We need an electric linear actuator for our care beds, one that raises and lowers the lying surface with a patient on it. It has to push 6000 N and pull 4000 N over 200 mm of stroke. Retracted, the bed leaves at most 415 mm between the mounting pins, 215 mm across including the cable exit, and 90 mm in height. Keep it under 2.5 kg, because one fitter hangs it under the frame. Each end takes a 10 mm ISO 2341 pin and a 6 mm lug, and our brackets keep both ends from turning.

Our control box gives 24 V DC of either polarity, idles near 36 V and cuts out at 5 A. It reads no position signal. It clips onto the actuator by a 25 x 14 mm pad, a 43 x 6 mm groove (centre 40.5 mm further along and 14 mm lower) and a small lug. The lead is fixed, at least 2 m long, with a 5-pin DIN plug to IEC 60130-9. I want 5.8 mm/s unloaded and a full-load stroke inside 90 seconds, at 2 minutes on in every 20. It gets splashed during cleaning, so IPX4. With the power off it must hold full load both ways. It must stop by itself at both ends, and a failed stop must not let it drive itself apart. When the part that wears first gives out, the bed must stay up.

We plan 100,000 a year for the middle of the market, so cost matters but not ahead of the patient. We mould, die-cast, machine, stamp and assemble in house. Outside we have the usual suppliers for motors, bearings, gears, springs, forgings, extrusions, sheet metal, powder metal, rubber, cable sets, electronics and finishing.

## Design

**What the bed asks for**

Three cases size the drive: 6000 N of push at full extension, where it can buckle; 4000 N of pull, which reverses every seat; and holding either load with no current. The box limits the motor to 5 A, and it reads no signal, so the end stops must work inside the actuator on two wires.

**Where the motor goes**

A motor that can do this is 57 mm across and 94 mm long. In line with the screw, with a reducer where the gear now lies, it makes the pin distance 373 + 94 = 467 mm, over the 415 allowed. Parallel to the screw it fits, but 30:1 in spur gears takes at least two pairs and an extra shaft. I set it square to the screw, where one worm pair gives 30:1. Lying flat, with its axis 23 mm above the screw's, it keeps the housing 77.5 mm high; standing upright, the 153 mm of the L's short side would become height.

**Screw, lead and holding**

A ball screw wastes less, but 6000 N on a 3 mm lead feeds back up to 6000 x 0.003 / 2π = 2.9 N m, which a brake would have to hold all the time. I take a trapezoidal Tr12 x 3. Its 5.2° lead angle locks by itself from a friction of about 0.09.

At a friction of 0.1 it needs 6000 x 0.00525 x tan(5.2° + 5.9°) = 6.2 N m. A 4 mm lead on the same 12 mm needs 7.0 N m and locks less surely. Bearing, pin and brake add about 0.4, so the wheel needs 6.6 N m. The motor gives 0.40 N m, about 0.38 after its bushes, and 0.38 x 30 x 0.59 = 6.7. At that friction it is just enough, except in the last 3 mm outward, where the centring springs add 2 x 163 N, rising to 2 x 204 at the end: 6408 x 0.00525 x tan(11.1°) + 0.4 = 7.0 N m.

Fresh grease can take the friction below 0.09, so a wrap spring grips a drum on the wheel. Extending unwinds it; retracting tightens it, and the motor drives through the drag. It helps in push only. A copper collar round it spreads the heat.

**The thrust path**

In push, thrust runs from rod to acetal nut, screw collar, thrust washer, bearing, housing and rear clevis. In pull, a riveted head on the screw draws driver and sleeve against the bearing's other side. The bearing is a four-point QJ 202, 15 x 35 x 11, which takes thrust both ways: 0.58 x 6000 = 3.5 kN equivalent against a static rating of 8.3 kN.

The stainless rod is 20 mm outside and 17 inside. Taken as bare rod over all 573 mm between extended pins, it buckles at 21.8 kN. At its threads the ring from 18 to 20 mm is 60 mm², so 6000 N gives 100 MPa. The screw's 8.5 mm core, 203 mm free at full stroke, buckles at about 12.9 kN if pinned at both ends.

The nut has ten full turns with 1.5 mm of flank overlap: 6000 / (10 x 49.5) = 12 MPa. That is high for acetal, which also bears the load at rest; its wear and creep must be worked out before release. A steel safety nut ahead of it runs 0.3 mm clear and takes over when the acetal wears or strips.

**A housing that carries 6000 N**

A metal frame between bearing and rear clevis would be stiffer, but it adds a large piece to bridge only 59 mm. I let the two PA6-GF30 shells carry the thrust through ribs that box in both seats and run round the gear. Aluminium shells of the same walls would weigh twice as much. The bearing's outer ring presses on its shoulder with about 6000 / 260 = 23 MPa, once the slightly tapered seat has bedded in.

The shells part on the screw axis, so everything is laid in from above and each half draws straight. One slide forms the pad and groove for the control box. Ten thread-forming screws close them.

**Gear**

The wheel is acetal, 30 teeth of module 1.25, running on a steel pin in a die-cast aluminium front member bolted to the motor. That casting sets the centre distance, so flexing plastic does not. Tooth force is 6.6 / 0.019 = 350 N. The acetal teeth are 0.4 mm thicker than half a pitch and the steel worm is thinned to suit. The driver slides in the wheel's splined insert and ends 1.5 mm short of its web, so screw thrust stays off the wheel.

**Stopping at both ends on two wires**

Switches at each end of the stroke would need wires along the nose. Instead the aluminium guide tube floats 3 mm each way between two springs. The nut drags it back at the inner end and forward at the outer end, and its chamfered rear edge works two microswitches on one board. Each switch lies in series with the motor and is to be bridged by a diode, not yet in the model, so the rod can back off a stop.

If a switch fails, solid stops come 1.5 mm later. Outward, the safety nut meets a hardened washer riveted on the screw's point; inward, that rivet meets the floor of the rod clevis.

**How the pieces are made**

At 100,000 a year, moulds and dies pay. Shells, front bush and wiper are moulded. Rear clevis, wheel insert and brake anchor are zinc die castings, and only bores that need a fit are reamed. Driver and bearing sleeve are pressed and sintered, so they have no undercuts along the axis. Washers are stamped and hardened; the wheel pin is cold-headed. Screw, safety nut, rod, rod clevis and guide tube are turned, the screw from quenched and tempered bar. Wheel teeth and nut threads are cut after moulding. The screw's thread is cut and polished, a slow step at this volume; thread rolling should be costed against it.

Motor with worm, bearing, O-rings, snap rings, switches, connectors and screws are bought.

**Water and cable**

A sponge cord in the seam is squeezed from 1.5 to 1.0 mm. O-rings seal guide tube, front bush and rear clevis, and a wiper cleans the rod. The cable leaves through a moulded grommet at the arm's end. Its two cores run low beside the motor to the board, and two leads return to the motor.

**Assembly and service**

The nuts go into the rod, and washer, bearing, sleeve and driver onto the screw, which is riveted. Rod, bush, tube and centring springs are put together, the screw is run in, and the stop washer is riveted through the rod's open end before the clevis closes it. Wheel and front member go on the motor, then the brake. Grommet, board, drive and rear clevis are laid in the lower shell and the upper one is screwed on from below. Ten screws reopen it for board or motor; the riveted and crimped screw and rod are replaced as one unit.

**Check against the brief**

Four changes required below before release are not yet in the model: it still has the brake that helps in push only, centring springs that overload the motor, a motor with almost no torque to spare, and a screw and rod that are too weak for the inner solid stop.

- Stroke and pins: met, 200 mm and 373 mm retracted, against 415. Both clevises have 10.1 mm holes and 6.1 mm slots.
- Size: met, 190 mm across with the grommet, against 215, and 77.5 mm high, against 90.
- Mass: budgeted at 2.0 kg; the sum of the pieces may come nearer 2.2. To be weighed, against 2.5.
- Thrust: push missed at the rated torque in the last 3 mm, up to 7.0 N m against 6.7; the rest to be tested. 6000 N uses nearly all the rated torque, so stiff grease could trip the box. Softer centring springs and a motor with more torque under 5 A are needed. Pull takes 4000 x 0.00525 x tan(11.1°) = 4.1 N m, or about 5.4 with wrap spring, bearing and pin. The housing seats may close by about 0.5 mm under load, and their creep is still to be calculated.
- Speed: not shown unloaded, to be tested at full load. 5.8 mm/s takes 5.8 / 3 x 30 x 60 = 3480 rpm, plus what drag takes. A winding for 3450 rpm at 36 V would give 5.75 mm/s and just miss it, so the motor is wound for 3600, or 6.0 mm/s. Full load, 0.40 N m, slows it by about 660 rpm, so the 120 to spare cover 0.07 N m; the wrap spring, the largest drag, takes 0.9 / 30 / 0.59 = 0.05 as the rod retracts. At a friction of 0.15 that becomes 0.11, too much for 5.8 mm/s, so the brake must be changed to drag less. The faster winding draws 4.3 x 3600 / 3450 = 4.5 A at full load instead of 4.3, under the box's 5. About 2.9 mm/s is expected there, or 69 s a stroke, against 90.
- Duty: to be tested. About 108 W goes in and 17 W comes out, so motor, nut and brake all warm up.
- Holding: missed in pull and not assured in push, to be tested both ways. Pull gets no help from the brake and rests mostly on the screw's own friction, which fresh grease can make too low, so the bed could move under a patient. At a friction of 0.05 the screw feeds back 4000 x 0.00525 x tan(5.2° - 3.0°) = 0.8 N m in pull and 1.2 in push, where the wrap spring grips with only 0.3 and worm and motor must hold the rest. To be worked out before release is a brake, and the room for it, that holds full load both ways at the lowest friction, yet lets go while the motor pushes, as that leaves no torque for drag.
- End stops: switching to be tested, inner solid stop missed. A freshly greased drive running into a solid stop might reach 13 kN. The rivet's crowned head is 2.25 mm high at the edge of its 7 mm stud, so it shears over π x 7 x 2.25 = 49.5 mm². In normalised C45, which yields at 340 MPa, it would give way at 49.5 x 0.577 x 340 = 9.7 kN, and a failed switch could bend it; quenched and tempered to 490 MPa it holds 14.0, only 1 kN over an estimate that leaves out the rotor's momentum; the outer stop needs that sum, and a bigger rivet if it fails. Inward, 13 kN would still pass the screw's buckling load and put 13000 / 60 = 217 MPa on the rod's threads, about where 304 yields, so a failed switch could bend the screw. A thicker one asks too much of the motor: Tr14 x 3 takes 6000 x 0.00625 x tan(4.4° + 5.9°) = 6.8 N m, or 7.2 with bearing, pin and brake, against 6.7. To be worked out before release is an inner stop that keeps this thrust off screw and rod, or a way for both to hold over 13 kN, with a margin. Both stops must be tested by running into them at 36 V.
- Wear: the safety nut covers the acetal nut; to be tested with the acetal thread removed. The acetal wheel's teeth may go first, leaving only screw friction and brake to hold the bed, so their life must be worked out too.
- IPX4: to be tested.
- Control box, plug and cable: met, with the 25 x 14 mm pad, the 43 x 6 mm groove 40.5 mm along and 14 mm lower, the 5-pin DIN plug and about 2.25 m of lead, against 2. The lug has no given size and must be tried on the box.
- Cost: not costed.

design.py (build123d, millimetres) builds the pieces and their assembly, and ends with product, the parts list, where each made piece names the folder of its shop programs. Its other words: bodies: what moves as one, the first standing still; joins: how the copies of a body hold; joints: a tree, each at 0 in the pose drawn; couples: gears, screws, belts and cables; followers: pushed along until they touch; springs: their two ends; cables: drawn only; order: each copy with the way it comes from, and how far; show: about six seconds of the product at work; stands: false if it is held, hung or bolted down; mounted: what a wall, door or bench holds; part_of: the larger machine; in_place: wound, tied or threaded where it sits; carries: the load of its use; yearly: how many are made in a year; spec: the ratings, loads, sizes and flows of such a product; lead: screwed in along its way; aside: pushed off its place meanwhile; drives: what moves each axis; tools: tool points with their payload. Part 1 of 2:

FILE: design.py
"""L-shaped 24 V linear actuator for care beds: 6000 N push, 4000 N pull, 200 mm stroke."""

import functools
import math

from build123d import *


# ---- Main sizes. x runs along the screw from the housing's rear face, y along the motor arm.
STROKE = 200
PIN_DISTANCE = STROKE + 173  # retracted
REAR_PIN_X = 20
AXIS_Z = 22  # screw axis and seam
PIN_HOLE, SLOT = 10.1, 6.1  # both clevises take an ISO 2341 pin of 10 and a lug of 6

# ---- Housing, outside; heights count from the seam
NEAR, FRONT, ARM_END, ARM_W = -27.5, -221, 125.5, 75
NOSE_ROOT, GUSSET_Y = (-85, 35.5), 44
HUMP_H, EAVE_H, CREASE_Y, CREASE_R = 55.5, 46, 25, 8
KNEE_Y, KNEE_R, GABLE_W = 34, 130, 38
ARM_DEPTH = 8.5
DRAFT, CORNER_R, EDGE_R, BLEND_R = 2.5, 3, 2, 1
COLLAR_D, COLLAR_L = 40, 8
PAD_AT, PAD_X, PAD_L = (56, 39.5), -79, 8
PAD_ROOT, PAD_FACE, PAD_POCKET, POCKET_DEPTH = (31, 25), (25, 14), (21.5, 10.5), 1.5
GROOVE_AT, GROOVE_SIZE, RECESS = (96.5, 25.5), (43, 6), 1.2
LUG, LUG_H = [(-77, 32), (-71.5, 14), (-66, 15.5), (-71, 33.5)], 28.5

# ---- Housing, inside
WALL, ROOF, RIB, LOAD_RIB, RIB_DRAFT, LEAD_IN = 3, 2.5, 1.6, 3.5, 0.5, 1
TONGUE_W, TONGUE_H, SEAM_PLAY, COLLAR_SEAM_Y = 1, 1.2, 0.1, 17.5
SEAM_CORD, SEAM_SQUEEZE = 1.5, 0.5
BOX_Y, SEAT_PLAY = 20.3, 0.15  # the ribbed boxes of bearing and rear clevis
FRAME_Y, FRAME_T, GIRDER_Y, BOX_STAY, GEAR_PLAY = 11, 2.8, 28.3, 4.4, 0.7  # what leads the thrust from one box to the other, round the gear
TUBE_CRADLES, TUBE_PLAY = (-193, -107), 0.25  # the tube is bare where they hold it
CHAMBER_X, CHAMBER_Y, CHAMBER_L, CHAMBER_RIB, DIVIDER_BORE = -131, 22, 23, 2, 34.4
BOSS_D, PILOT_D, SCREW_CLEAR, HEAD_BORE, HEAD_SINK, TOWER_H = 8, 3.3, 4.3, 8, 3.6, 15
CASE_SCREW_D, CASE_SCREW_L = 3.9, 32
SCREWS_X, SCREWS_Y = (-210, -121, -6.5), 21
CORNER_SCREW, GEAR_SCREW = (-78.5, 32.5), (-63, -SCREWS_Y)
NOSE_SCREWS = [*[(x, y) for x in SCREWS_X for y in (-SCREWS_Y, SCREWS_Y)], CORNER_SCREW, GEAR_SCREW]
ARM_SCREWS = [(x, ARM_END - 7.2) for x in (7.2 - ARM_W, -7.2)]
CRADLES_Y, LUG_CORE = (45, 75), (-71, 25.5)

# ---- Worm gear, 30 : 1
MODULE, TEETH, PRESSURE, BACKLASH, CENTRES = 1.25, 30, 20, 0.15, 23
WORM_PITCH_D, WORM_L = 8, 22
TOOTH_GAIN = 0.4  # the acetal teeth are this much thicker than half a pitch; it and the backlash come off the steel worm
HELIX = round(math.degrees(math.asin(MODULE / WORM_PITCH_D)), 1)
WHEEL_PITCH_D = MODULE * TEETH / math.cos(math.radians(HELIX))
WHEEL_D, WHEEL_W, WEB, RIM_BORE = WHEEL_PITCH_D + 2 * MODULE, 10, 3.2, 30.5
SPOKES, SPOKE_T = 10, 1.6
HUB_D, HUB_BACK, HUB_FRONT, AXLE_D, AXLE_L, WHEEL_BORE = 10, 6.8, 7.3, 6, 30, 6.1
AXLE_HEAD_D, AXLE_HEAD_H, AXLE_ROUND, AXLE_POINT, HUB_PLAY, HUB_EDGE = 10, 2, 0.3, 0.6, 0.2, 0.4
DRUM_D, DRUM_L, INSERT_D, INSERT_KEY = 30, 15, 26.4, 0.7
SPLINES, SPLINE_D, SPLINE_ROOT, SPLINE_W, SPLINE_PLAY = 10, 23, 20, 3, 0.2

# ---- Motor and front member, about the motor's axis from its face
MOTOR_X, MOTOR_FACE = -ARM_W / 2, 26
MOTOR_D, MOTOR_L, MOTOR_TAIL_D, MOTOR_PILOT, SHAFT_D = 57, 94, 30, 22, 8
MOTOR_HOLES = [(18, 0), (0, 18), (-18, 0)]
MOTOR_BEARING_D, MOTOR_BEARING_W, MOTOR_BEARING_Z = 22, 7, -8  # a 608, held both ways, takes the worm's 350 N of thrust
STACK_D, STACK_L, STACK_Z, SLOTS, SLOT_R, SLOT_D = 40, 40, -56, 10, 14.5, 6.2
PLATE_W, PLATE_T, PLATE_DROP = 48, 3, 32
TIP_D, TIP_BUSH_D, TIP_L, TIP_Z, TIP_BOSS_D, HOOD_WALL = 5, 9, 5, 39, 14, 2.2
POST_X, POST, POST_NOSE, CAST_DRAFT = 15, (17, 13), 6, 1.5
STAY_X, STAY_T, STAY_H = 11.7, 3.6, 12

# ---- Brake
BRAKE_WIRE, BRAKE_WIRE_W = 1.4, 3  # flat wire, which presses on the drum with about 1.3 MPa as it slips
BRAKE_PITCH, BRAKE_TURNS, BRAKE_KNEE, BRAKE_LEG, BRAKE_Z = 3.4, 2, 3, 3.8, 7.5
BRAKE_R, DRUM_SEAT = (DRUM_D + BRAKE_WIRE) / 2, BRAKE_WIRE_W / 2 + 0.2
BRAKE_GRIP = 1  # the free coil's bore is this much under the drum; with the band it slips at 0.3, 0.9 and 2 N m at a friction of 0.05, 0.1 and 0.15
BAND_R, BAND_T, BAND_W, BAND_WRAP, BAND_Z = DRUM_D / 2 + BRAKE_WIRE, 0.8, 11, 260, 6
HOOK_W, HOOK_R, HOOK_WRAP, BAND_TAIL = 6, 1.55, 220, 0.8
ANCHOR_T, ANCHOR_PIN_D, ANCHOR_FOOT = 5, 3, -26
HOOK_Y = MOTOR_FACE - PLATE_T - ANCHOR_T / 2
ANCHOR = [(-22.5, 4.5), (-22.5, -4), (-18.5, -8), (-18.5, ANCHOR_FOOT), (-5.7, ANCHOR_FOOT), (-5.7, -14), (-12.5, -14), (-12.5, -4), (-13.6, -1), (-13.6, 4.5)]

# ---- Lead screw Tr12 x 3 to ISO 2904, four-point bearing QJ 202 and driver
SCREW_D, LEAD, SCREW_ROOT, FLANK = 12, 3, 8.5, 15
SCREW_PLAY = 0.2  # endwise in the acetal nut; it comes off the screw's flanks
SCREW_COLLAR, SCREW_COLLAR_RIM, SCREW_RELIEF = 3, 1.5, 3  # a collar bears on the thrust washer all round; it tapers from root to rim, to clear the nut's mouth
NUT_BORE, NUT_MAJOR, NUT_MOUTH, GROOVE_TIP, SCREW_POINT, CENTRE_D = 9, 12.5, 13, 0.96, 1, 3
STOP_D, STOP_T, STUD_D, STUD_HEAD_D, STUD_HEAD_H, STUD_TAIL = 13.2, 2, 7, 10.5, 2.5, 4.9  # the stop washer, riveted on the point
STUD_FACE_D, STUD_BEVEL = 5.5, 0.85  # the head is crowned to the cone of the rod clevis's floor
OVERRUN = 1.5  # from either end of the stroke to its mechanical stop
BEARING_X, BEARING_BORE, BEARING_RING, BEARING_D, BEARING_W = -78, 15, 21.4, 35, 11
BEARING_SEAT = BEARING_BORE + 0.01  # m5
BALL_D, BALL_CIRCLE = 6, (BEARING_BORE + BEARING_D) / 2
WASHER_D, WASHER_T = 21, 4
SCREW_X = BEARING_X - WASHER_T
JOURNAL_D, JOURNAL_FLATS, JOURNAL_PLAY, RIVET_D, RIVET_H, RIVET_TAIL = 8, 6.5, 0.06, 10.5, 2, 3.9
SLEEVE_D, SLEEVE_COLLAR, DRIVER_L, RECESS_D, RECESS_L = 20, 2, 21, 13, 6  # the driver ends 1.5 short of the wheel, so that no thrust reaches it
JOURNAL_L = WASHER_T + BEARING_W + SLEEVE_COLLAR + DRIVER_L - RECESS_L

# ---- Guide tube, front bush and wiper
TUBE_D, TUBE_FRONT = 30, -318
BUSH_HEAD, WIPER_D, WIPER_OUT = 8.5, 25, 2
TUBE_BORE, TUBE_L, CAM_L, CAM_DROP = 26, 228, 2.2, 1.4
FLOAT = 3  # the tube's travel each way from the middle
BUSH_L, BEAD_Z, BEAD_H, BEAD_L, WIPER_IN, WIPER_BEAD, WIPER_CREST = 25, 19, 0.35, 3, 4, 0.4, -1.6
CLIP_Z, CLIP_T, CLIP_GROOVE, CLIP_BORE = 5, 1.2, 27, 23.5
RING_T, RING_GROOVE, RING_D = 1.5, 29, 33.6
SPRING_D, SPRING_WIRE, SPRING_COILS, SPRING_FREE = 37.2, 3.2, 2, 35  # 163 N each as fitted, and both resist either way
SEAL_X, SEAL_CORD = -225, 2.5
SMALL_CORD, GLAND_H, GLAND_W, GLAND_Z = 1.5, 1.2, 2.2, 1.5  # the O-rings of front bush and rear clevis
BUSH_SEAL = TUBE_BORE - 2 * SMALL_CORD
TUBE_REAR = TUBE_FRONT + TUBE_L
RINGS_X = [CHAMBER_X + RING_T + FLOAT - k * (CHAMBER_L + RING_T) for k in range(3)]  # three rings keep both springs loaded on the tube
RING_X = RINGS_X[1]

# ---- Rod and clevises
ROD_D, ROD_FRONT, ROD_TURN = 20, -334, 33
DIMPLES, DIMPLE_Z, DIMPLE_D, DIMPLE_H = 8, 3, 2.6, 0.7
CLEVIS_L, CLEVIS_BASE, CLEVIS_CHAMFER = 28, 2, 2
CLEVIS_PIN_Z = ROD_FRONT - (REAR_PIN_X - PIN_DISTANCE)
ROD_BORE, ROD_THREAD, ROD_PITCH, CRIMP_D, CRIMP_L = 17, 18, 1, 16.6, 5
CLEVIS_SPIGOT, CLEVIS_BORE, CLEVIS_BORE_L, CLEVIS_MOUTH = CRIMP_L + ROD_THREAD, 14, 21, 1
NUT_SPIGOT, NUT_FLANGE, NUT_TAIL, NUT_D, NUT_TAIL_D, NUT_RELIEF = 20, 4, 10, 25.7, 16.6, 2
FLUTES, FLUTE_D, FLUTE_AT, DENT_Z, DENT_L, DENT_RAMP = 4, 5, 10.5, 7.5, 7.5, 5  # the tube is dented into the nut's flutes, against turning
SAFETY_L, SAFETY_BORE, SAFETY_EDGE, SAFETY_PLAY = 7, 9.2, 0.7, 0.3  # under load the safety nut's flanks run this far clear of the screw's
ROD_REAR = TUBE_REAR - CLIP_Z - NUT_FLANGE
ROD_L = ROD_REAR - ROD_FRONT
NUT_PHASE = LEAD * (0.5 + ROD_TURN / 360) + ROD_REAR - SCREW_X  # the nuts' thread lies in step with the screw's
SCREW_L = SCREW_X - ROD_REAR + NUT_SPIGOT + SAFETY_L + STROKE + OVERRUN
REAR_D, REAR_L = 25, 30
REAR_BASE, NECK_D, NECK_L, FLANGE_R, FLANGE_T = 4, 21, 4, 15.5, 4

# ---- Limit switch board
SWITCH_X, BOARD_FACE, BOARD_T = TUBE_REAR - FLOAT - 0.4, 25.75, 1.6
BOARD_FROM, BOARD_TO, BOARD_H, BOARD_PLAY, BOARD_LAP = -20.5, 13.5, 38, 0.2, 2
SUB_MICROSWITCH_L = 19.8  # case length
SUB_MICROSWITCH_H = 10.2  # case height
SUB_MICROSWITCH_T = 6.4  # case thickness
SUB_MICROSWITCH_BELOW = 2.9  # mounting holes above the case's foot
SUB_MICROSWITCH_PITCH = 9.5  # between the mounting holes
SUB_MICROSWITCH_HOLE = 2.35  # mounting hole
SUB_MICROSWITCH_PX = -2.5  # plunger from the middle, along x
SUB_MICROSWITCH_PD = 3  # plunger diameter
SUB_MICROSWITCH_TX = [-8, 0.8, 8]  # terminals along x
SUB_MICROSWITCH_TERM_W = 1.2  # terminal width
SUB_MICROSWITCH_TERM_L = 3.5  # terminal length
SUB_MICROSWITCH_TERM_T = 0.5  # terminal thickness
SUB_MICROSWITCH_EYE = 0  # hole in the terminal, 0 for none
SUB_MICROSWITCH_FREE = 9.7  # actuator's top at rest, above the holes
SWITCH_ROW, PLUNGER_TRAVEL = 3.3, 2.2  # the plunger switches at 0.6 +-0.3, and the tube presses it 1.5 +-0.4
PRESSED = (1.52, 0.96)  # with the rod fully in: the outer limit by the tube, the inner one by its chamfer
HEADER_X, HEADER_Y, HEADER_PITCH, CONTACT, CONTACT_Z = -5, 12, 3.96, 1.14, 3.6
SWITCH_HOLE, HEADER_HOLE = 1.5, 1.7

# ---- Cable, grommet and plug
CABLE_D, GROMMET_X, GROMMET_D, GROMMET_L, GROMMET_HEAD = 5, -56, 17, 37, 17
CORE_D, GROMMET_NECK, GROMMET_HOLE, GROMMET_SQUARE, SHEATH_END = 1.9, 8.8, 8.1, 11.6, 114
PLUG_D, PLUG_L, SHELL_D, SHELL_OUT = 19, 56, 13.2, 13  # circular DIN plug, IEC 60130-9
PLUG_HEAD, GRIP_RIBS, GRIP_PITCH = 22, 8, 2.5
SHELL_IN = 14
PLUG_AT, PLUG_WAY = Vector(148, 291, PLUG_D / 2 - 0.2), Vector(1, 0.03, -0.06).normalized()
MARKER_AT, MARKER_W, MARKER_L, MARKER_T, MARKER_DROOP = 1740, 7, 16, 0.4, 0.85  # its place counts from the grommet
BUNDLE_D, TIE_T, TIE_W = 22, 1.2, 3.6
TIES = [((-50, 174, 25), (-1, -0.1, -0.7), (-0.1, 1, 0)), ((74, 277, BUNDLE_D / 2 + TIE_T), (0, 0, 1), (1, -0.2, 0))]  # middle, way of the head, axis
COIL = [  # a row a turn; its first and fifth points lie in the ties
    (-55, 175, 26), (-42, 189, 37), (-3, 225, 32), (41, 260, 20), (72, 270, 10), (88, 255, 4), (64, 193, 13), (-30, 146, 26),
    (-45, 173, 30), (-23, 201, 31), (4, 227, 22), (38, 261, 7), (73, 275, 5), (93, 258, 7), (55, 179, 4), (-14, 153, 12),
    (-45, 175, 20), (-37, 207, 20), (-5, 245, 14), (28, 274, 5), (74, 280, 10), (85, 257, 12), (39, 179, 5), (-21, 155, 8),
    (-53, 174, 18), (-45, 211, 19), (-11, 249, 21), (20, 271, 13), (74, 272, 15), (78, 263, 19), (48, 184, 11), (-24, 150, 19),
    (-50, 174, 23), (-41, 210, 25), (-11, 243, 31), (10, 252, 32), (73, 277, 21), (92, 269, 19), (58, 192, 20), (-22, 154, 23),
    (-43, 175, 25), (-32, 207, 26), (-4, 240, 20), (21, 263, 18), (73, 282, 16),
]

STANDING, HANGING = (Align.CENTER, Align.CENTER, Align.MIN), (Align.CENTER, Align.CENTER, Align.MAX)


def slope(degrees):
    return math.tan(math.radians(degrees))


def outline(points, plane=Plane.XZ, radius=0.0):
    """A closed polygon on a plane; on XZ it is the half section (r, z) of a round piece."""
    with BuildSketch(plane) as sketch:
        with BuildLine():
            Polyline(*points, close=True)
        make_face()
        if radius:
            fillet(sketch.vertices(), radius)
    return sketch.sketch


def ring(bore, outside, length, edge=0.0):
    """A plain ring standing on z = 0."""
    with BuildPart() as part:
        with BuildSketch():
            Circle(outside / 2)
            Circle(bore / 2, mode=Mode.SUBTRACT)
        extrude(amount=length)
        if edge:
            chamfer(part.edges().filter_by(GeomType.CIRCLE), edge)
    return part.part


def helical_groove(root_d, mouth_d, tip, flank, lead, turns):
    """A right-handed groove with straight flanks, starting on +x at z = 0."""
    wide = tip / 2 + abs(mouth_d - root_d) / 2 * slope(flank)
    section = outline([(root_d / 2, -tip / 2), (mouth_d / 2, -wide), (mouth_d / 2, wide), (root_d / 2, tip / 2)])
    turn = Edge.make_helix(lead, lead, root_d / 2)
    with BuildPart() as groove:
        sweep(section, Wire([Pos(0, 0, k * lead) * turn for k in range(turns)]), is_frenet=True)
    return groove.part


# ---------------------------------------------------------------- housing
PLAN = [(0, NEAR), (0, ARM_END), (-ARM_W, ARM_END), (-ARM_W, GUSSET_Y), NOSE_ROOT, (FRONT, -NEAR), (FRONT, NEAR)]
HUMP = [(0, KNEE_Y), (0, ARM_END), (-ARM_W, ARM_END), (-ARM_W, KNEE_Y), (MOTOR_X - GABLE_W / 2, NEAR), (MOTOR_X + GABLE_W / 2, NEAR)]


def bore_x(d, x0, x1):
    """A round seat on the screw's axis."""
    return Solid.make_cylinder(d / 2, x1 - x0, Plane((x0, 0, 0), (0, 0, -1), (1, 0, 0)))


def bore_y(d, x, z, y0, y1):
    """A round seat along the motor arm."""
    return Solid.make_cylinder(d / 2, y1 - y0, Plane((x, y0, z), (0, 0, -1), (0, 1, 0)))


def tray(wall, roof, stepped):
    """The L-shaped body from the seam outward; with wall and roof, the room in it. The lower one is shallow under the motor."""
    with BuildPart() as body:
        with BuildSketch():
            Polygon(*PLAN, align=None)
            if wall:
                offset(amount=-wall, kind=Kind.INTERSECTION)
        extrude(amount=AXIS_Z - roof, taper=DRAFT)
        fillet([e for e in body.edges() if e.bounding_box().size.Z > 1], CORNER_R - wall / 2)
        if stepped:
            step, floor = NOSE_ROOT[1] + WALL - wall, ARM_DEPTH - roof
            section = [(step, floor), (2 * ARM_END, floor), (2 * ARM_END, floor + AXIS_Z), (step - AXIS_Z * slope(DRAFT), floor + AXIS_Z)]
            extrude(outline(section, Plane.YZ, 1 + roof), FRONT, both=True, mode=Mode.SUBTRACT)
        sharp = [e for e in body.edges() if e.bounding_box().min.Z > 1 and creased(body.part, e)]
        fillet(sharp, 1 if wall else EDGE_R)
    return body.part


def creased(part, edge):
    """Whether the two faces at an edge meet at an angle."""
    normals = [face.normal_at(edge @ 0.5) for face in part.faces() if edge in face.edges()]
    return normals[0].dot(normals[-1]) < 0.9


def hump(wall, roof):
    """The hood over motor and worm: it narrows and slopes down toward the near side."""
    with BuildPart() as body:
        with BuildSketch() as plan:
            Polygon(*HUMP, align=None)
            if wall:
                offset(amount=-wall, kind=Kind.INTERSECTION)
            fillet(plan.vertices().filter_by_position(Axis.Y, 0, 2 * KNEE_Y), KNEE_R - wall)
        extrude(amount=HUMP_H + 1, taper=DRAFT)
        fillet([e for e in body.edges() if e.bounding_box().size.Z > 1 and creased(body.part, e)], CORNER_R - wall / 2)
        with BuildSketch(Plane.YZ) as sky:
            Polygon((NEAR, EAVE_H - roof), (CREASE_Y, HUMP_H - roof), (ARM_END, HUMP_H - roof), (ARM_END, 2 * HUMP_H), (NEAR, 2 * HUMP_H), align=None)
            fillet(sky.vertices().group_by(Axis.X)[1], CREASE_R - roof)
        extrude(amount=FRONT, both=True, mode=Mode.SUBTRACT)
        fillet([e for e in body.edges() if e.bounding_box().min.Z > 1 and creased(body.part, e)], 1 if wall else EDGE_R)
    return body.part


def rooted(plan, start):
    """A plan carried from the height start to the roof, growing by the ribs' draft."""
    with BuildPart() as part:
        extrude(Pos(0, 0, start) * plan, HUMP_H - start, dir=(0, 0, 1))
        draft([f for f in part.faces() if abs(f.normal_at().Z) < 0.5], Plane.XY.offset(start), -RIB_DRAFT)
    return part.part


def rib(a, b, thick=RIB, start=0.0, seat=None):
    """A rib from a to b in plan, with its edge at the height start and a seat cut from it."""
    way = Vector(*b) - Vector(*a)
    with BuildSketch(Plane(a, way, (0, 0, 1))) as plan:
        Rectangle(way.length, thick, align=(Align.MIN, Align.CENTER))
    with BuildPart() as part:
        add(rooted(plan.sketch, start))
        if seat:
            add(seat, mode=Mode.SUBTRACT)
    return part.part


def boss(x, y, d, start):
    """A screw boss from the height start to the roof, run into the walls that it stands by."""
    front, far = (-ARM_W, ARM_END) if y > GUSSET_Y else (FRONT, -NEAR if x < RING_X else ARM_END)
    left, right, down, up = (d / 2 + (d if gap < BOSS_D else 0) for gap in (x - front, -x, y - NEAR, far - y))
    return rooted(outline([(x - left, y - down), (x + right, y - down), (x + right, y + up), (x - left, y + up)], Plane.XY, d / 2 - 0.2), start)


def mouth(x0, x1, y0, y1, start=0.0, flare=LEAD_IN):
    """The lead-in of a seat whose edge lies at the height start."""
    with BuildPart() as part:
        for z, wider in ((start - 0.1, flare), (start + 2.6 * flare, -0.3 * flare)):
            with BuildSketch(Plane.XY.offset(z)), Locations(((x0 + x1) / 2, (y0 + y1) / 2)):
                Rectangle(x1 - x0 + 2 * wider, y1 - y0 + 2 * wider)
        loft(ruled=True)
    return part.part


def tube_ribs():
    """Cradles for the guide tube, and the spring chambers: the rings pass through their ribs, the springs do not."""
    far, divider, reach = NOSE_ROOT[1], CHAMBER_X - CHAMBER_L - RING_T / 2, CHAMBER_L + RING_T / 2 + SEAT_PLAY
    ends = [divider + s * (reach + CHAMBER_RIB / 2) for s in (1, -1)]
    window = bore_x(DIVIDER_BORE, FRONT, 0)
    return [
        *[rib((x, NEAR), (x, BOX_Y if x > CHAMBER_X else far), CHAMBER_RIB, seat=bore_x(TUBE_D + TUBE_PLAY, FRONT, 0)) for x in TUBE_CRADLES],
        *[rib((x, NEAR), (x, far), CHAMBER_RIB, seat=[window, mouth(divider - reach, divider + reach, 1 - BOX_Y, BOX_Y - 1)]) for x in ends],
        rib((ends[0], CHAMBER_Y), (ends[1], CHAMBER_Y)),
        *[rib((x, y), (to, y)) for x, to in zip(ends, (SCREWS_X[1], TUBE_CRADLES[0])) for y in (-SCREWS_Y, SCREWS_Y)],  # they back the springs' seats
        rib((divider, NEAR), (divider, far), RING_T - 0.3, 4 * LEAD_IN, window),
    ]


def board_slot(start):
    """The switch board's room, with a lead-in at the height start."""
    x0, x1, y0, y1 = SWITCH_X + BOARD_FROM - 0.1, SWITCH_X + BOARD_TO + 0.1, BOARD_FACE - BOARD_PLAY, BOARD_FACE + BOARD_T
    with BuildPart() as slot:
        extrude(outline([(x0, y0), (x1, y0), (x1, y1), (x0, y1)], Plane.XY.offset(BOARD_H / 2 + 0.1)), BOARD_H, dir=(0, 0, -1))
        draft([f for f in slot.faces() if abs(f.normal_at().Z) < 0.5], Plane.XY.offset(BOARD_H / 2), RIB_DRAFT)
        add(mouth(x0, x1, y0, y1, start, 0.7))
    return slot.part


def board_holder(side):
    """A slotted ridge in each shell; in the lower one, two posts hold the board upright while the upper shell comes down."""
    x0, x1, y, thick = SWITCH_X + BOARD_FROM, SWITCH_X + BOARD_TO, BOARD_FACE + (BOARD_T - BOARD_PLAY) / 2, BOARD_T + 3
    posts = [rib((x, y - thick / 2), (x, NOSE_ROOT[1]), 2 * BOARD_LAP) for x in (x0, x1) if side < 0]
    return [rib((x0 - 1.5, y), (x1 + 1.5, y), thick, BOARD_H / 2 - BOARD_LAP - 0.5), *posts]


def gear_room(side):
    """What bearing, brake, wheel and front member take out of the load ribs."""
    seat, shoulder, band, wheel = BEARING_D / 2, BEARING_D / 2 - 3, BAND_R + BAND_T + GEAR_PLAY, WHEEL_D / 2 + GEAR_PLAY
    front, back, half = BEARING_X - SEAT_PLAY, BEARING_X + BEARING_W + SEAT_PLAY, WHEEL_W / 2 + GEAR_PLAY
    post_end, plate_y, nose = MOTOR_X + PLATE_W / 2 + 0.3, MOTOR_FACE - PLATE_T, POST_NOSE + 0.05
    with BuildPart() as room:
        revolve(outline([(front - 2 * LOAD_RIB, 0), (front - 2 * LOAD_RIB, shoulder), (front, shoulder), (front + SEAT_PLAY, seat), (back - SEAT_PLAY, seat), (back, shoulder), (back + LOAD_RIB + 1, shoulder),
                         (MOTOR_X - BAND_Z - BAND_W - 2, band), (MOTOR_X - half - 2, band), (MOTOR_X - half, wheel), (MOTOR_X + half, wheel), (MOTOR_X + half + 3, nose), (post_end - 0.3, nose), (post_end, 0)], Plane.XY), Axis.X)
        post = [(MOTOR_X, -1), (MOTOR_X, POST[1] / 2 + GEAR_PLAY), (post_end - 0.3, POST[1] / 2 + GEAR_PLAY), (post_end, -1)]
        extrude(outline(post, Plane.XZ.offset(-POST_NOSE / 2)), plate_y, dir=(0, 1, 0))
        if side > 0:
            for y, r in ((MOTOR_FACE - TIP_Z - TIP_L - 3, TIP_BOSS_D / 2), (plate_y, MOTOR_PILOT / 2 + 1)):  # the worm's hood
                r += HOOD_WALL + GEAR_PLAY
                with BuildSketch(Plane.XZ.offset(-y)) as arch, Locations((MOTOR_X, -1)):
                    Trapezoid(2 * r + 1, CENTRES + r + 1, 89, align=(Align.CENTER, Align.MIN))
                    fillet(arch.vertices().group_by(Axis.Y)[-1], r - 1)
            loft(ruled=True)
        else:
            drop, plate_start = PLATE_DROP - CENTRES + GEAR_PLAY, 2 * MOTOR_X - post_end
            plate = [(plate_start, -1), (plate_start + 0.2, 2), (plate_start + 8, drop), (post_end - 0.3, drop), (post_end, -1)]
            extrude(outline(plate, Plane.XZ.offset(GEAR_PLAY - plate_y)), PLATE_T + GEAR_PLAY + 0.5, dir=(0, 1, 0))
            ledge = [(plate_start + 2, -1), (plate_start + 6, 6.3), (MOTOR_X, 6.3), (MOTOR_X, -1)]
            extrude(outline(ledge, Plane.XZ.offset(-FRAME_Y - LOAD_RIB)), plate_y - FRAME_Y - LOAD_RIB, dir=(0, 1, 0))
    return room.part


def load_ribs(side):
    """Boxes round bearing and rear clevis, and the frames, struts and girders between them."""
    ahead_x, behind_x = BEARING_X - SEAT_PLAY - LOAD_RIB / 2, BEARING_X + BEARING_W + SEAT_PLAY + LOAD_RIB / 2
    thrust_x, pull_x = -NECK_L - FLANGE_T - SEAT_PLAY - LOAD_RIB / 2, -NECK_L + SEAT_PLAY + LOAD_RIB / 2
    edge, room = BOX_Y - LOAD_RIB / 2, gear_room(side)
    stays = [(-edge, LOAD_RIB), (-FRAME_Y, BOX_STAY), (0, BOX_STAY), (FRAME_Y, BOX_STAY), (edge, LOAD_RIB)]
    with BuildPart() as octagon:  # the stays hold it by its corners
        with BuildSketch(Plane.YZ):
            RegularPolygon(FLANGE_R + SEAT_PLAY, 8)
        extrude(amount=FRONT)
    shared = [
        *[rib((x, NEAR), (x, BOX_Y), LOAD_RIB, seat=room) for x in (ahead_x, behind_x, thrust_x, pull_x)],
        *[rib((ahead_x, y), (behind_x, y), thick, seat=room) for y, thick in stays],
        *[rib((thrust_x, y), (pull_x, y), thick, seat=octagon.part) for y, thick in stays],
        *[rib((behind_x, y), (thrust_x, y), FRAME_T, seat=room) for y, _ in stays[:-1]],
    ]
    girders = [  # they stand for the wall that the motor arm takes away
        rib((behind_x, edge), (thrust_x, edge), BOX_STAY, seat=room),
        *[rib((x, edge), (x, GIRDER_Y + LOAD_RIB / 2), LOAD_RIB) for x in (behind_x, thrust_x)],
        rib((behind_x, GIRDER_Y), (thrust_x, GIRDER_Y), LOAD_RIB, seat=bore_y(PLATE_W + 1, MOTOR_X, -CENTRES, 0, ARM_END)),
    ]
    return shared + girders if side < 0 else shared


def ribs(side):
    """All ribs of a shell; side is 1 in the upper one and -1 in the lower."""
    gusset = ((NOSE_ROOT[0] * 3 - ARM_W) / 4, (NOSE_ROOT[1] * 3 + GUSSET_Y) / 4)
    cheeks = [GROMMET_X + s * (GROMMET_SQUARE + RIB + SEAT_PLAY) / 2 for s in (1, -1) if side < 0]  # they key the grommet
    return [*tube_ribs(), *load_ribs(side), *board_holder(side), *motor_cradles(side), rib(CORNER_SCREW, gusset, BOSS_D - 1), *[rib((x, ARM_END), (x, ARM_END - 2 * WALL - 0.5)) for x in cheeks]]


def motor_cradles(side):
    """Ribs that hold the motor's flux ring and tail."""
    z = side * CENTRES
    seats = [(y, MOTOR_D, 21) for y in CRADLES_Y] + ([(MOTOR_FACE + MOTOR_L - 1.9, MOTOR_TAIL_D, 10)] if side < 0 else [])
    return [rib((MOTOR_X - half, y), (MOTOR_X + half, y), RIB, z + math.sqrt(d * d / 4 - (half - 2) ** 2), bore_y(d, MOTOR_X, z, 0, ARM_END)) for y, d, half in seats]


def openings():
    """Where guide tube, rear clevis and cable pass the seam, with the grooves of their O-rings."""
    return [
        bore_x(TUBE_D + 0.4, FRONT - COLLAR_L - 1, FRONT + 2 * WALL),
        bore_x(TUBE_D + 1.7 * SEAL_CORD, SEAL_X - 0.65 * SEAL_CORD, SEAL_X + 0.65 * SEAL_CORD),
        bore_x(NECK_D + 0.2, -NECK_L - 1, 1),
        bore_x(NECK_D + 2 * GLAND_H, -GLAND_W, 1),
        bore_y(GROMMET_HOLE, GROMMET_X, 0, ARM_END - WALL - 1, ARM_END + 1),
    ]


def seam_band(width, height, start=0.0):
    """Tongue, groove or cord in the middle of the wall; it ends on the rear O-ring and the grommet, and runs past the collar's O-ring."""
    with BuildSketch() as middle:
        offset(outline(PLAN, Plane.XY, CORNER_R), -WALL / 2, mode=Mode.ADD)
        with Locations((FRONT, 0)):
            Rectangle(2 * COLLAR_L, 2 * COLLAR_SEAM_Y)
        fillet([v for v in middle.vertices() if v.X > FRONT and math.isclose(abs(v.Y), COLLAR_SEAM_Y)], SEAM_CORD)
    with BuildPart() as band:
        with BuildSketch(Plane.XY.offset(start)):
            offset(middle.sketch, width / 2, mode=Mode.ADD)
            offset(middle.sketch, -width / 2, mode=Mode.SUBTRACT)
        extrude(amount=height, dir=(0, 0, 1))
        split(bisect_by=Plane.YZ.offset(SEAL_X - 0.65 * SEAL_CORD))
        add(openings(), mode=Mode.SUBTRACT)
    return band.part


def make_seam_cord():
    """Three lengths of sponge cord, as they lie in the groove"""
    return seam_band(TONGUE_W + 2 * SEAM_PLAY, SEAM_CORD, TONGUE_H - SEAM_SQUEEZE)


def pad_hollow():
    """A channel up the wall's inside, in the line of draw, thins the pad"""
    with BuildPart() as hollow:
        with BuildSketch(), Locations((WALL - ARM_W - 0.2, PAD_AT[0])):
            RectangleRounded(2 * WALL, PAD_FACE[0] + 2, 1, align=(Align.MIN, Align.CENTER))
        extrude(amount=PAD_AT[1] + PAD_FACE[1] / 2 + ROOF, taper=RIB_DRAFT)
    return hollow.part


def cove():
    """Section of a blend between a floor (y = 0) and a wall (x = 0)."""
    with BuildSketch() as section:
        Rectangle(2 * BLEND_R, 2 * BLEND_R)
        with Locations((0.96 * BLEND_R, 0.98 * BLEND_R)):
            Circle(BLEND_R, mode=Mode.SUBTRACT)
    return section.sketch.faces().sort_by(SortBy.AREA)[-1]


def collar():
    r, wall = COLLAR_D / 2 - 0.1, Plane((FRONT, 0, 0), (0, 1, 0), (slope(DRAFT), 0, 1))
    with BuildPart() as part:
        with BuildSketch() as section:
            Polygon((FRONT - COLLAR_L - 0.2, 0), (FRONT + WALL, 0), (FRONT + WALL, r), (FRONT - COLLAR_L + 0.2, r), align=None)
            fillet(section.vertices().group_by(Axis.Y)[-1].sort_by(Axis.X)[0], EDGE_R)
        revolve(axis=Axis.X)
        revolve(wall * Pos(r, 0) * cove(), Axis(wall.origin, wall.y_dir))  # blend into the nose's front
        split(bisect_by=Plane.XY)
    return part.part


def roof_blend(body, roof):
    """The blend round the foot of a body, as far as it stands on the flat roof."""
    foot = section(body, Plane.XY.offset(AXIS_Z), mode=Mode.PRIVATE).wire()
    outward = (foot % 0).cross(Face(foot).normal_at())
    with BuildPart() as blend:
        sweep(Plane(foot @ 0, outward, outward.cross(Vector(0, 0, 1))) * cove(), foot)
        extrude(roof, 2 * BLEND_R, mode=Mode.INTERSECT)
    return blend.part


@functools.cache
def upper_skin():
    with BuildPart() as pad:  # pad, groove and lug locate the clip-on control box
        for x, size, radius in ((PAD_X + PAD_L, PAD_ROOT, 3), (PAD_X, PAD_FACE, 1.2)):
            with BuildSketch(Plane.YZ.offset(x)), Locations(PAD_AT):
                RectangleRounded(*size, radius)
        loft()
        fillet(pad.edges().group_by(Axis.X)[0], BLEND_R / 2)
        with BuildSketch(Plane.YZ.offset(PAD_X)), Locations(PAD_AT):
            RectangleRounded(*PAD_POCKET, 0.8)
        extrude(amount=POCKET_DEPTH, mode=Mode.SUBTRACT)
    with BuildPart() as lug:
        extrude(outline(LUG, Plane.XY.offset(AXIS_Z - 1), EDGE_R), LUG_H - AXIS_Z + 1, taper=DRAFT)
        fillet(lug.edges().group_by(Axis.Z)[-1], 1)
    hood, nose = hump(0, 0), tray(0, 0, False)
    with BuildPart() as skin:
        add(hood)
        add(pad.part)
        fillet(skin.edges(Select.NEW), BLEND_R)
        add(nose)
        add([collar(), lug.part])
        for body in (hood, lug.part):
            add(roof_blend(body, nose.faces().sort_by(Axis.Z)[-1]))
        with BuildSketch(Plane.YZ.offset(-ARM_W)), Locations(GROOVE_AT):
            RectangleRounded(*GROOVE_SIZE, 0.6)
        extrude(amount=GROOVE_AT[1] * slope(DRAFT) + RECESS, mode=Mode.SUBTRACT)
    return skin.part


@functools.cache
def upper_room():
    with BuildPart() as room:
        add(hump(WALL, ROOF))
        add(tray(WALL, ROOF, False))
        add(pad_hollow())
        with BuildSketch(Plane.XY.offset(AXIS_Z - ROOF - 1)), Locations(LUG_CORE):
            RectangleRounded(3, 10, 1, rotation=17)
        extrude(amount=LUG_H - AXIS_Z + 1, taper=1)
        for solid in ribs(1):
            add(solid, mode=Mode.SUBTRACT)
        for places, start, end in ((NOSE_SCREWS, 0, AXIS_Z - ROOF), (ARM_SCREWS, TOWER_H, HUMP_H - 2 * ROOF)):
            add([boss(x, y, BOSS_D, start) for x, y in places], mode=Mode.SUBTRACT)
            with Locations(*[(x, y, start) for x, y in places]):
                Cone(PILOT_D / 2, PILOT_D / 2 - (end - start) * slope(RIB_DRAFT), end - start, align=STANDING)
                Cone(SCREW_CLEAR / 2, PILOT_D / 2 - 0.1, 1, align=STANDING)
        add(board_slot(BOARD_H / 2 - BOARD_LAP - 0.5))
        add(seam_band(TONGUE_W + 2 * SEAM_PLAY, TONGUE_H + SEAM_CORD - SEAM_SQUEEZE))
        add(openings())
        split(bisect_by=Plane.XY)
    return room.part


def make_upper_shell():
    with BuildPart() as shell:
        add(upper_skin())
        add(upper_room(), mode=Mode.SUBTRACT)
    return shell.part


@functools.cache
def lower_skin():
    with BuildPart() as skin:
        add([tray(0, 0, True), collar()])
        for places, depth in ((NOSE_SCREWS, AXIS_Z), (ARM_SCREWS, ARM_DEPTH)):  # the screw heads lie sunk
            with Locations(*[(x, y, depth - HEAD_SINK) for x, y in places]):
                Cone(HEAD_BORE / 2 - 0.1, HEAD_BORE / 2, HEAD_SINK + 1, align=STANDING, mode=Mode.SUBTRACT)
        mirror(about=Plane.XY, mode=Mode.REPLACE)
    return skin.part


@functools.cache
def lower_room():
    behind_x, thrust_x = BEARING_X + BEARING_W + LOAD_RIB / 2, -NECK_L - FLANGE_T - LOAD_RIB / 2
    with BuildPart() as room:
        add(tray(WALL, ROOF, True))
        for solid in ribs(-1):
            add(solid, mode=Mode.SUBTRACT)
        well, half = WHEEL_D / 2 + 0.5, WHEEL_W / 2 + 1
        revolve(outline([(MOTOR_X - half - 1, 0), (MOTOR_X + half + 1, 0), (MOTOR_X + half, well), (MOTOR_X - half, well)], Plane.XY), Axis.X, 180)
        for places, depth in ((NOSE_SCREWS, AXIS_Z), (ARM_SCREWS, ARM_DEPTH)):
            add([boss(x, y, BOSS_D, 0) for x, y in places], mode=Mode.SUBTRACT)
            add([boss(x, y, HEAD_BORE + 3, depth - HEAD_SINK - ROOF) for x, y in places], mode=Mode.SUBTRACT)
            with Locations(*places):
                Cone(SCREW_CLEAR / 2 + 0.1, SCREW_CLEAR / 2 - 0.07, depth - HEAD_SINK, align=STANDING)
        add(board_slot(0))
        add(openings())
        split(bisect_by=Plane.XY)
        mirror(about=Plane.XY, mode=Mode.REPLACE)
    return room.part


def make_lower_shell():
    with BuildPart() as cradles:  # they rise past the seam
        add(motor_cradles(-1))
        mirror(about=Plane.XY, mode=Mode.REPLACE)
        split(bisect_by=Plane.XY)
    with BuildPart() as shell:
        add(lower_skin())
        add(lower_room(), mode=Mode.SUBTRACT)
        add(seam_band(TONGUE_W, TONGUE_H))
        add(cradles.part)
        with BuildSketch(), Locations(*ARM_SCREWS):  # towers carry the arm's screws up to their bosses
            Circle(BOSS_D / 2)
        extrude(amount=TOWER_H, taper=DRAFT)
        with Locations(*ARM_SCREWS):
            Cone(SCREW_CLEAR / 2 + 0.1, SCREW_CLEAR / 2 + 0.25, TOWER_H, align=STANDING, mode=Mode.SUBTRACT)
    return shell.part


# ---------------------------------------------------------------- rear clevis
def rear_clevis_pockets():
    """Three cored pockets under the prongs and the slot keep the casting's walls even"""
    with BuildPart() as pockets:
        with BuildSketch(Plane.XY.offset(-NECK_L - FLANGE_T)) as section:
            Circle(NECK_D / 2 - 2)
            Rectangle(SLOT + 3, NECK_D, mode=Mode.SUBTRACT)
            fillet(section.vertices(), 1)
        extrude(amount=NECK_L + FLANGE_T + 10, taper=1.2)
        with BuildSketch(Plane.XY.offset(-NECK_L - FLANGE_T)):
            RectangleRounded(5, 14, 2)
        extrude(amount=NECK_L + FLANGE_T + 0.5, taper=2)
    return pockets.part


def rear_clevis_slot():
    """The slot and the room beyond the prongs' tips, with their draft from the parting."""
    def above(z):
        drop = REAR_D * slope(1.2)
        return outline([(0, z), (REAR_D, z - drop), (REAR_D, 2 * REAR_L), (-REAR_D, 2 * REAR_L), (-REAR_D, z - drop)], Plane.YZ)

    wide = SLOT / 2 + REAR_D * slope(0.5)
    with BuildPart() as slot:
        extrude(outline([(SLOT / 2, 0), (wide, REAR_D), (-wide, REAR_D), (-SLOT / 2, 0), (-wide, -REAR_D), (wide, -REAR_D)], Plane.XY), REAR_L + 1)
        extrude(above(REAR_BASE), REAR_D, both=True, mode=Mode.INTERSECT)
        extrude(above(REAR_L - 0.02), REAR_D, both=True)
    return slot.part


def make_rear_clevis(hole=PIN_HOLE):
    r = REAR_D / 2
    with BuildPart() as clevis:
        revolve(outline([(0, -NECK_L), (NECK_D / 2, -NECK_L), (NECK_D / 2, 0.1), (r, 0.1), (r, REAR_L - 0.8), (r - 0.8, REAR_L), (0, REAR_L)]))
        with BuildSketch(Plane.XY.offset(-NECK_L)):  # the octagon keys it, upright or turned by 90 degrees
            RegularPolygon(FLANGE_R, 8)
        extrude(amount=-FLANGE_T)
        revolve(outline([(NECK_D / 2 + 1, -NECK_L), (FLANGE_R + 1, -NECK_L), (FLANGE_R + 1, -NECK_L - 0.15)]), mode=Mode.SUBTRACT)  # draft
        add([rear_clevis_slot(), rear_clevis_pockets()], mode=Mode.SUBTRACT)
        with Locations((0, 0, REAR_PIN_X)):
            Cylinder(hole / 2, REAR_D + 2, rotation=(0, 90, 0), mode=Mode.SUBTRACT)
    return clevis.part


# ---------------------------------------------------------------- motor, bought with its worm
def make_motor_can():
    r, tail, shaft = MOTOR_D / 2, MOTOR_TAIL_D / 2, SHAFT_D / 2 + 0.02
    pilot, seat, z0, z1 = MOTOR_PILOT / 2 - 0.02, MOTOR_BEARING_D / 2, MOTOR_BEARING_Z, MOTOR_BEARING_Z + MOTOR_BEARING_W
    with BuildPart() as can:
        revolve(outline([(shaft, PLATE_T), (pilot - 0.5, PLATE_T), (pilot, PLATE_T - 0.5), (pilot, 0), (22.5, 0), (23.5, -1), (23.5, -7), (r, -7), (r, -59), (24, -59), (21.7, -87), (20, -89), (17, -89), (17, -91), (tail, -91), (tail, 1 - MOTOR_L), (tail - 1, -MOTOR_L), (0, -MOTOR_L),
                         (0, -92), (shaft, -92), (shaft, -84), (9, -84), (9, -88), (19.5, -88), (20.7, -86.5), (23, -58), (25.5, -58), (25.5, -9), (14, -9), (14, -2),
                         (seat + 1.5, -2), (seat + 1.5, z0 - 1), (seat - 1, z0 - 1), (seat - 1, z0), (seat, z0), (seat, z1), (seat - 1, z1), (seat - 1, z1 + 2), (shaft, z1 + 2)]))
        with Locations(*MOTOR_HOLES):
            Hole(2, 8)
        with Locations((-22, 0, -79)):  # window for the terminals
            Box(6, 10, 4, mode=Mode.SUBTRACT)
    return can.part


def make_motor_bearing():
    """Rings and balls as one"""
    return ring(SHAFT_D + 0.02, MOTOR_BEARING_D, MOTOR_BEARING_W, 0.3)


def make_motor_magnet():
    bore, z0, z1 = STACK_D / 2 + 0.5, STACK_Z - 2, STACK_Z + STACK_L + 2
    with BuildPart() as magnet:
        revolve(outline([(bore, z0), (25.5, z0), (25.5, z1), (bore, z1)]), revolution_arc=130)
    return magnet.part


def make_motor_brush_plate():
    with BuildPart() as plate:
        revolve(outline([(10, -79), (21.2, -79), (21.4, -77), (10, -77)]))
        with Locations((-22.5, 0, -79)):
            Box(7, 10, 4)
        with GridLocations(1, 31, 1, 2):  # brush boxes
            with Locations((0, 0, -72)):
                Box(8, 10, 10)
            with Locations((0, 0, -71)):
                Box(5, 10, 6, mode=Mode.SUBTRACT)
    return plate.part


def make_motor_brush():
    with BuildPart() as brush:
        with Locations((0, 14, -71)):
            Box(5, 12, 6)
        Cylinder(9, 2 * MOTOR_L, mode=Mode.SUBTRACT)
    return brush.part


def make_motor_terminal():
    with BuildPart() as tag:
        with Locations((-29, 0, -79)):
            Box(6, 2.8, 0.5)
    return tag.part


def make_motor_armature():
    with BuildPart() as stack:
        with BuildSketch(Plane.XY.offset(STACK_Z)):
            Circle(STACK_D / 2)
            Circle(SHAFT_D / 2, mode=Mode.SUBTRACT)
            with PolarLocations(SLOT_R, SLOTS):
                Circle(SLOT_D / 2, mode=Mode.SUBTRACT)
                Rectangle(SLOT_D, 1.8, align=(Align.MIN, Align.CENTER), mode=Mode.SUBTRACT)
        extrude(amount=STACK_L)
    return stack.part


def make_motor_winding():
    shaft, r, z0, z1 = SHAFT_D / 2, STACK_D / 2 - 2, STACK_Z, STACK_Z + STACK_L
    with BuildPart() as winding:
        with BuildSketch(Plane.XY.offset(z0)), PolarLocations(SLOT_R, SLOTS):
            Circle(SLOT_D / 2 - 0.1)
        extrude(amount=STACK_L)
        revolve(outline([(6, z1), (r, z1), (r - 0.5, z1 + 3.5), (r - 3.5, z1 + 6), (8, z1 + 6), (6, z1 + 3.5)]))
        revolve(outline([(6, z0), (r, z0), (r - 0.5, z0 - 3.5), (r - 3.5, z0 - 6), (10, -64), (9, -64), (9, -76), (shaft, -76), (shaft, -62), (6, -60)]))  # with the commutator
    return winding.part


def make_motor_shaft():
    """Shaft with its single-start, right-handed worm."""
    r, tip, root = SHAFT_D / 2, WORM_PITCH_D / 2 + MODULE, WORM_PITCH_D - 2.5 * MODULE
    z0, z1, end = MOTOR_FACE - WORM_L / 2, MOTOR_FACE + WORM_L / 2, TIP_Z + TIP_L + 0.5
    lead = math.pi * WHEEL_PITCH_D / TEETH
    groove = helical_groove(root, 2 * tip + 0.4, lead / 2 + TOOTH_GAIN + BACKLASH - 2.5 * MODULE * slope(PRESSURE), PRESSURE, lead, 10)
    with BuildPart() as shaft:
        revolve(outline([(0, z0), (r, z0), (tip, z0 + 1.2), (tip, z1 - 1.2), (r, z1), (0, z1)]))
        with Locations(Location((0, 0, MOTOR_FACE - 5 * lead), (0, 0, -90))):
            add(groove, mode=Mode.SUBTRACT)
        revolve(outline([(0, -91.5), (r, -91.5), (r, z0 - 1), (root / 2 - 0.1, z0), (0, z0)]))
        revolve(outline([(0, z1), (TIP_D / 2 - 0.02, z1), (TIP_D / 2 - 0.02, end - 0.5), (TIP_D / 2 - 0.5, end), (0, end)]))
        with Locations((0, 0, MOTOR_BEARING_Z - 1.02), (0, 0, MOTOR_BEARING_Z + MOTOR_BEARING_W + 0.02)):  # a collar on each side of the ball bearing
            Cylinder(r + 1.5, 1, align=STANDING)
    return shaft.part


# ---------------------------------------------------------------- gear and brake
def hood_room():
    with BuildPart() as room:
        revolve(outline([(0, 0), (MOTOR_PILOT / 2 + 0.4, 0), (MOTOR_PILOT / 2 + 0.03, 0.4), (MOTOR_PILOT / 2 + 0.03, PLATE_T), (TIP_BOSS_D / 2, TIP_Z), (0, TIP_Z)]))
    return room.part


def post_pocket():
    with BuildPart() as pocket:
        with BuildSketch(), Locations((POST_X, -CENTRES)):
            RectangleRounded(POST[0] - 5, POST[1] - 5, 1.5)
        extrude(amount=MOTOR_FACE - POST_NOSE, taper=CAST_DRAFT)
    return pocket.part

def make_front_member(stock=0.0):
    """Plate on the motor's face, a hood that carries the worm's tip, and a post for the wheel's pin."""
    top, r0, r1 = TIP_Z + TIP_L, MOTOR_PILOT / 2, TIP_BOSS_D / 2
    with BuildPart() as hood:
        revolve(outline([(0, PLATE_T), (r0 + HOOD_WALL, PLATE_T), (r1 + HOOD_WALL - 0.6, top), (0, top)]))
        split(bisect_by=Plane((0, 0.2, PLATE_T), z_dir=(0, 1, -slope(CAST_DRAFT))))
        revolve(outline([(0, TIP_Z), (r1 - 0.1, TIP_Z), (r1 - 0.25, top), (0, top)]))
    with BuildPart() as post:
        with BuildSketch(Plane.XY.offset(PLATE_T)), Locations((POST_X, -CENTRES)):
            Rectangle(*POST)
        extrude(amount=MOTOR_FACE + POST_NOSE - PLATE_T, taper=CAST_DRAFT)
        fillet(post.edges().group_by(Axis.Z)[-1].filter_by(Axis.X), POST_NOSE - 0.4)
    with BuildPart() as member:
        with BuildSketch() as plate:
            Circle(PLATE_W / 2)
            Rectangle(PLATE_W, PLATE_DROP, align=(Align.CENTER, Align.MAX))
            fillet(plate.vertices().group_by(Axis.Y)[0].sort_by(Axis.X)[0], 12)
            fillet(plate.vertices().group_by(Axis.Y)[0].sort_by(Axis.X)[-1], 2)
        extrude(amount=PLATE_T, taper=2)
        add([hood.part, post.part])
        with BuildSketch(Plane.XY.offset(PLATE_T)), Locations((STAY_X, 4 - CENTRES / 2)):  # a stay from post to hood takes the worm's thrust
            SlotOverall(CENTRES, STAY_T, rotation=90)
        extrude(amount=STAY_H, taper=CAST_DRAFT)
        add([hood_room(), post_pocket()], mode=Mode.SUBTRACT)
        with Locations(*MOTOR_HOLES):
            Hole(2.25)
        with BuildSketch(Plane.XY.offset(PLATE_T)), Locations((-11, ANCHOR_FOOT - 1.35)):  # ledge that clocks the anchor and takes the brake's force
            RectangleRounded(10, 2.5, 1)
        extrude(amount=3, taper=2)
        with Locations((0, 0, top)):
            CounterSinkHole((TIP_BUSH_D - stock) / 2, TIP_BUSH_D / 2 + 0.3, TIP_L + 1, 90)
        with Locations((POST_X, -CENTRES, MOTOR_FACE)):
            Cylinder((AXLE_D - 0.03 - stock) / 2, POST[0] + 2, rotation=(0, 90, 0), mode=Mode.SUBTRACT)
    return member.part


def spline(play=0.0):
    """Section of the straight-sided spline between driver and insert."""
    with BuildSketch() as section:
        with PolarLocations(SPLINE_ROOT / 2, SPLINES):
            Rectangle(SPLINE_D - SPLINE_ROOT + 1, SPLINE_W + play)
        Circle((SPLINE_D + play) / 2, mode=Mode.INTERSECT)
        Circle((SPLINE_ROOT + play) / 2)
    return section.sketch


def insert_body():
    """The insert's outside, with the keys that the plastic flows round."""
    with BuildPart() as body:
        with BuildSketch(Plane.XY.offset(WHEEL_W / 2)):
            with PolarLocations(INSERT_D / 2, SPLINES):
                Rectangle(2 * INSERT_KEY, SPLINE_W)
        extrude(amount=DRUM_L - 3, taper=1)
        with BuildSketch(Plane.XY.offset(WHEEL_W / 2)):
            Circle(INSERT_D / 2)
        extrude(amount=DRUM_L, taper=0.7)
    return body.part


def insert_bore():
    with BuildPart() as bore:
        loft([Plane.XY.offset(WHEEL_W / 2 + z) * spline(play) for z, play in ((0, SPLINE_PLAY / 2), (DRUM_L, 2 * SPLINE_PLAY))], ruled=True)
    return bore.part


def make_wheel_insert():
    with BuildPart() as insert:
        add(insert_body())
        add(insert_bore(), mode=Mode.SUBTRACT)
    return insert.part


def wheel_blank(stock=0.0):
    """With stock: as moulded, with draft on rim and drum and in the bore."""
    half, hub, bore, drum, seat, end = WHEEL_W / 2, HUB_D / 2, WHEEL_BORE / 2, DRUM_D / 2, BRAKE_Z - DRUM_SEAT, WHEEL_W / 2 + DRUM_L
    with BuildPart() as blank:
        revolve(outline([(SPLINE_D / 2, half), (BAND_R + BAND_T + 0.1, half), (BAND_R + BAND_T, seat), (drum + 2 * stock, seat), (drum + stock, end - 1), (drum - 0.5, end), (SPLINE_D / 2, end)]))
        add(insert_body(), mode=Mode.SUBTRACT)
        revolve(outline([(bore + HUB_EDGE, -HUB_BACK), (hub, -HUB_BACK), (hub + 0.2, half - WEB - 0.5), (hub + 0.7, half - WEB), (RIM_BORE / 2 - 0.5, half - WEB), (RIM_BORE / 2, half - WEB - 0.5), (RIM_BORE / 2 + 0.2, -half),
                         (WHEEL_D / 2 - stock / 2, -half), (WHEEL_D / 2 + stock / 2, half), (hub + 0.1, half), (hub, HUB_FRONT), (bore + HUB_EDGE, HUB_FRONT), (bore - 2 * stock, HUB_FRONT - HUB_EDGE), (bore - stock, HUB_EDGE - HUB_BACK)]))
        with BuildSketch(Plane.XY.offset(half - WEB)), PolarLocations((HUB_D + RIM_BORE) / 4, SPOKES):  # spokes back the rim
            Rectangle((RIM_BORE - HUB_D) / 2 + 2, SPOKE_T)
        extrude(amount=WEB + 1 - WHEEL_W, taper=1)
    return blank.part


def make_worm_wheel():
    """Helical involute teeth, right-handed, with the brake drum on one side."""
    pitch_r, root_r, tip_r = WHEEL_PITCH_D / 2, WHEEL_PITCH_D / 2 - 1.25 * MODULE, WHEEL_D / 2 + 0.2
    base_r = pitch_r * math.cos(math.atan(slope(PRESSURE) / math.cos(math.radians(HELIX))))
    twist = math.degrees((WHEEL_W + 1) * slope(HELIX) / pitch_r)

    def involute(r):
        angle = math.acos(min(1, base_r / r))
        return math.tan(angle) - angle

    def flank(r, side):
        angle = side * (math.pi / TEETH / 2 - TOOTH_GAIN / 2 / pitch_r + involute(r) - involute(pitch_r)) + math.pi / TEETH - math.radians(twist / 2)
        return r * math.cos(angle), r * math.sin(angle)

    radii = [base_r + (tip_r - base_r) * k / 4 for k in range(5)]
    with BuildSketch(Plane.XY.offset(-(WHEEL_W + 1) / 2)) as gap:
        with BuildLine():
            for side in (1, -1):
                Spline(*[flank(r, side) for r in [root_r] + radii[1:]])
            for r in (root_r, tip_r):
                Line(flank(r, 1), flank(r, -1))
        make_face()
    cutter = Solid.extrude_linear_with_rotation(gap.sketch.face(), (0, 0, -(WHEEL_W + 1) / 2), (0, 0, WHEEL_W + 1), twist)
    with BuildPart() as wheel:
        add(wheel_blank())
        with PolarLocations(0, TEETH):
            add(cutter, mode=Mode.SUBTRACT)
    return wheel.part


def make_wheel_pin():
    """Its head takes the worm's side thrust as the rod extends, and keeps the wheel off the brake."""
    r, head = AXLE_D / 2, AXLE_HEAD_D / 2
    with BuildPart() as pin:
        with BuildSketch(Plane.XZ) as section:
            Polygon((0, 0), (r - AXLE_POINT, 0), (r, AXLE_POINT), (r, AXLE_L), (head, AXLE_L), (head, AXLE_L + AXLE_HEAD_H), (0, AXLE_L + AXLE_HEAD_H), align=None)
            fillet([v for v in section.vertices() if v.X > 0 and v.Y >= AXLE_L], AXLE_ROUND)
        revolve()
    return pin.part


def make_brake_spring():
    """Wrap spring: extending unwinds it, retracting draws it tight on the drum."""
    half_turn, knee = Edge.make_helix(BRAKE_PITCH, BRAKE_PITCH / 2, BRAKE_R), Axis((0, BRAKE_R + BRAKE_KNEE, 0), (0, 0, 1))
    with BuildSketch(Plane.YZ) as wire, Locations((BRAKE_R, 0)):
        Rectangle(BRAKE_WIRE, BRAKE_WIRE_W)
    with BuildPart() as spring:
        sweep(wire.sketch, Wire([Location((0, 0, k * BRAKE_PITCH / 2), (0, 0, 90 + 180 * k)) * half_turn for k in range(2 * BRAKE_TURNS)]), is_frenet=True)
        revolve(wire.sketch, knee, 90)
        extrude(wire.sketch.rotate(knee, 90), BRAKE_LEG, dir=(0, 1, 0))
    return spring.part


def make_heat_collar():
    """Copper band that hugs the brake spring and takes its heat; its tab hooks round the anchor's pin."""
    strip, tab = (outline([(BAND_R, 0), (BAND_R + BAND_T, 0), (BAND_R + BAND_T, w), (BAND_R, w)]) for w in (BAND_W, HOOK_W))
    bends = [(strip, Axis.Z, -BAND_WRAP), (Pos(0, HOOK_Y) * tab, Axis((BAND_R - HOOK_R, HOOK_Y, 0), (0, 0, 1)), HOOK_WRAP)]
    with BuildPart() as band:
        extrude(tab, HOOK_Y, dir=(0, 1, 0))
        for section, axis, wrap in bends:
            revolve(section, axis if wrap > 0 else -axis, abs(wrap))
            extrude(section.rotate(axis, wrap), BAND_TAIL, dir=Vector(0, wrap).rotate(Axis.Z, wrap).normalized())
    return band.part


def make_brake_anchor():
    half, leg_y, slot, floor = ANCHOR_T / 2, BRAKE_KNEE - CENTRES, BRAKE_WIRE / 2 + 0.05, -BRAKE_Z - DRUM_SEAT - 0.2
    notch = [(0, leg_y - slot), (0, leg_y + slot), (floor, leg_y + slot), (floor, leg_y - slot)]  # for the spring's leg
    with BuildPart() as anchor:
        extrude(outline(ANCHOR, Plane.XY, 1.2), half)
        draft([f for f in anchor.faces() if abs(f.normal_at().Z) < 0.5], Plane.XY, 2)
        with Locations(MOTOR_HOLES[-1]):
            Cone(2.2, 2.3, half, align=STANDING, mode=Mode.SUBTRACT)
        extrude(outline(notch, Plane.XY, 0.3), half, dir=(0, 0, 1), mode=Mode.SUBTRACT)
        mirror(about=Plane.XY)
        with BuildSketch(Plane.YZ.offset(0.6 - BAND_Z)), Locations((BAND_R - HOOK_R - CENTRES, 0)):  # pin for the heat collar
            Circle(ANCHOR_PIN_D / 2)
        extrude(amount=-HOOK_W - 2)
    return anchor.part


# ---------------------------------------------------------------- screw and nut
def journal(play=0.0):
    """Section of the screw's journal, with the two flats that drive it."""
    with BuildSketch() as section:
        Circle((JOURNAL_D - play) / 2)
        Rectangle(JOURNAL_FLATS - play, 2 * JOURNAL_D, mode=Mode.INTERSECT)
    return section.sketch
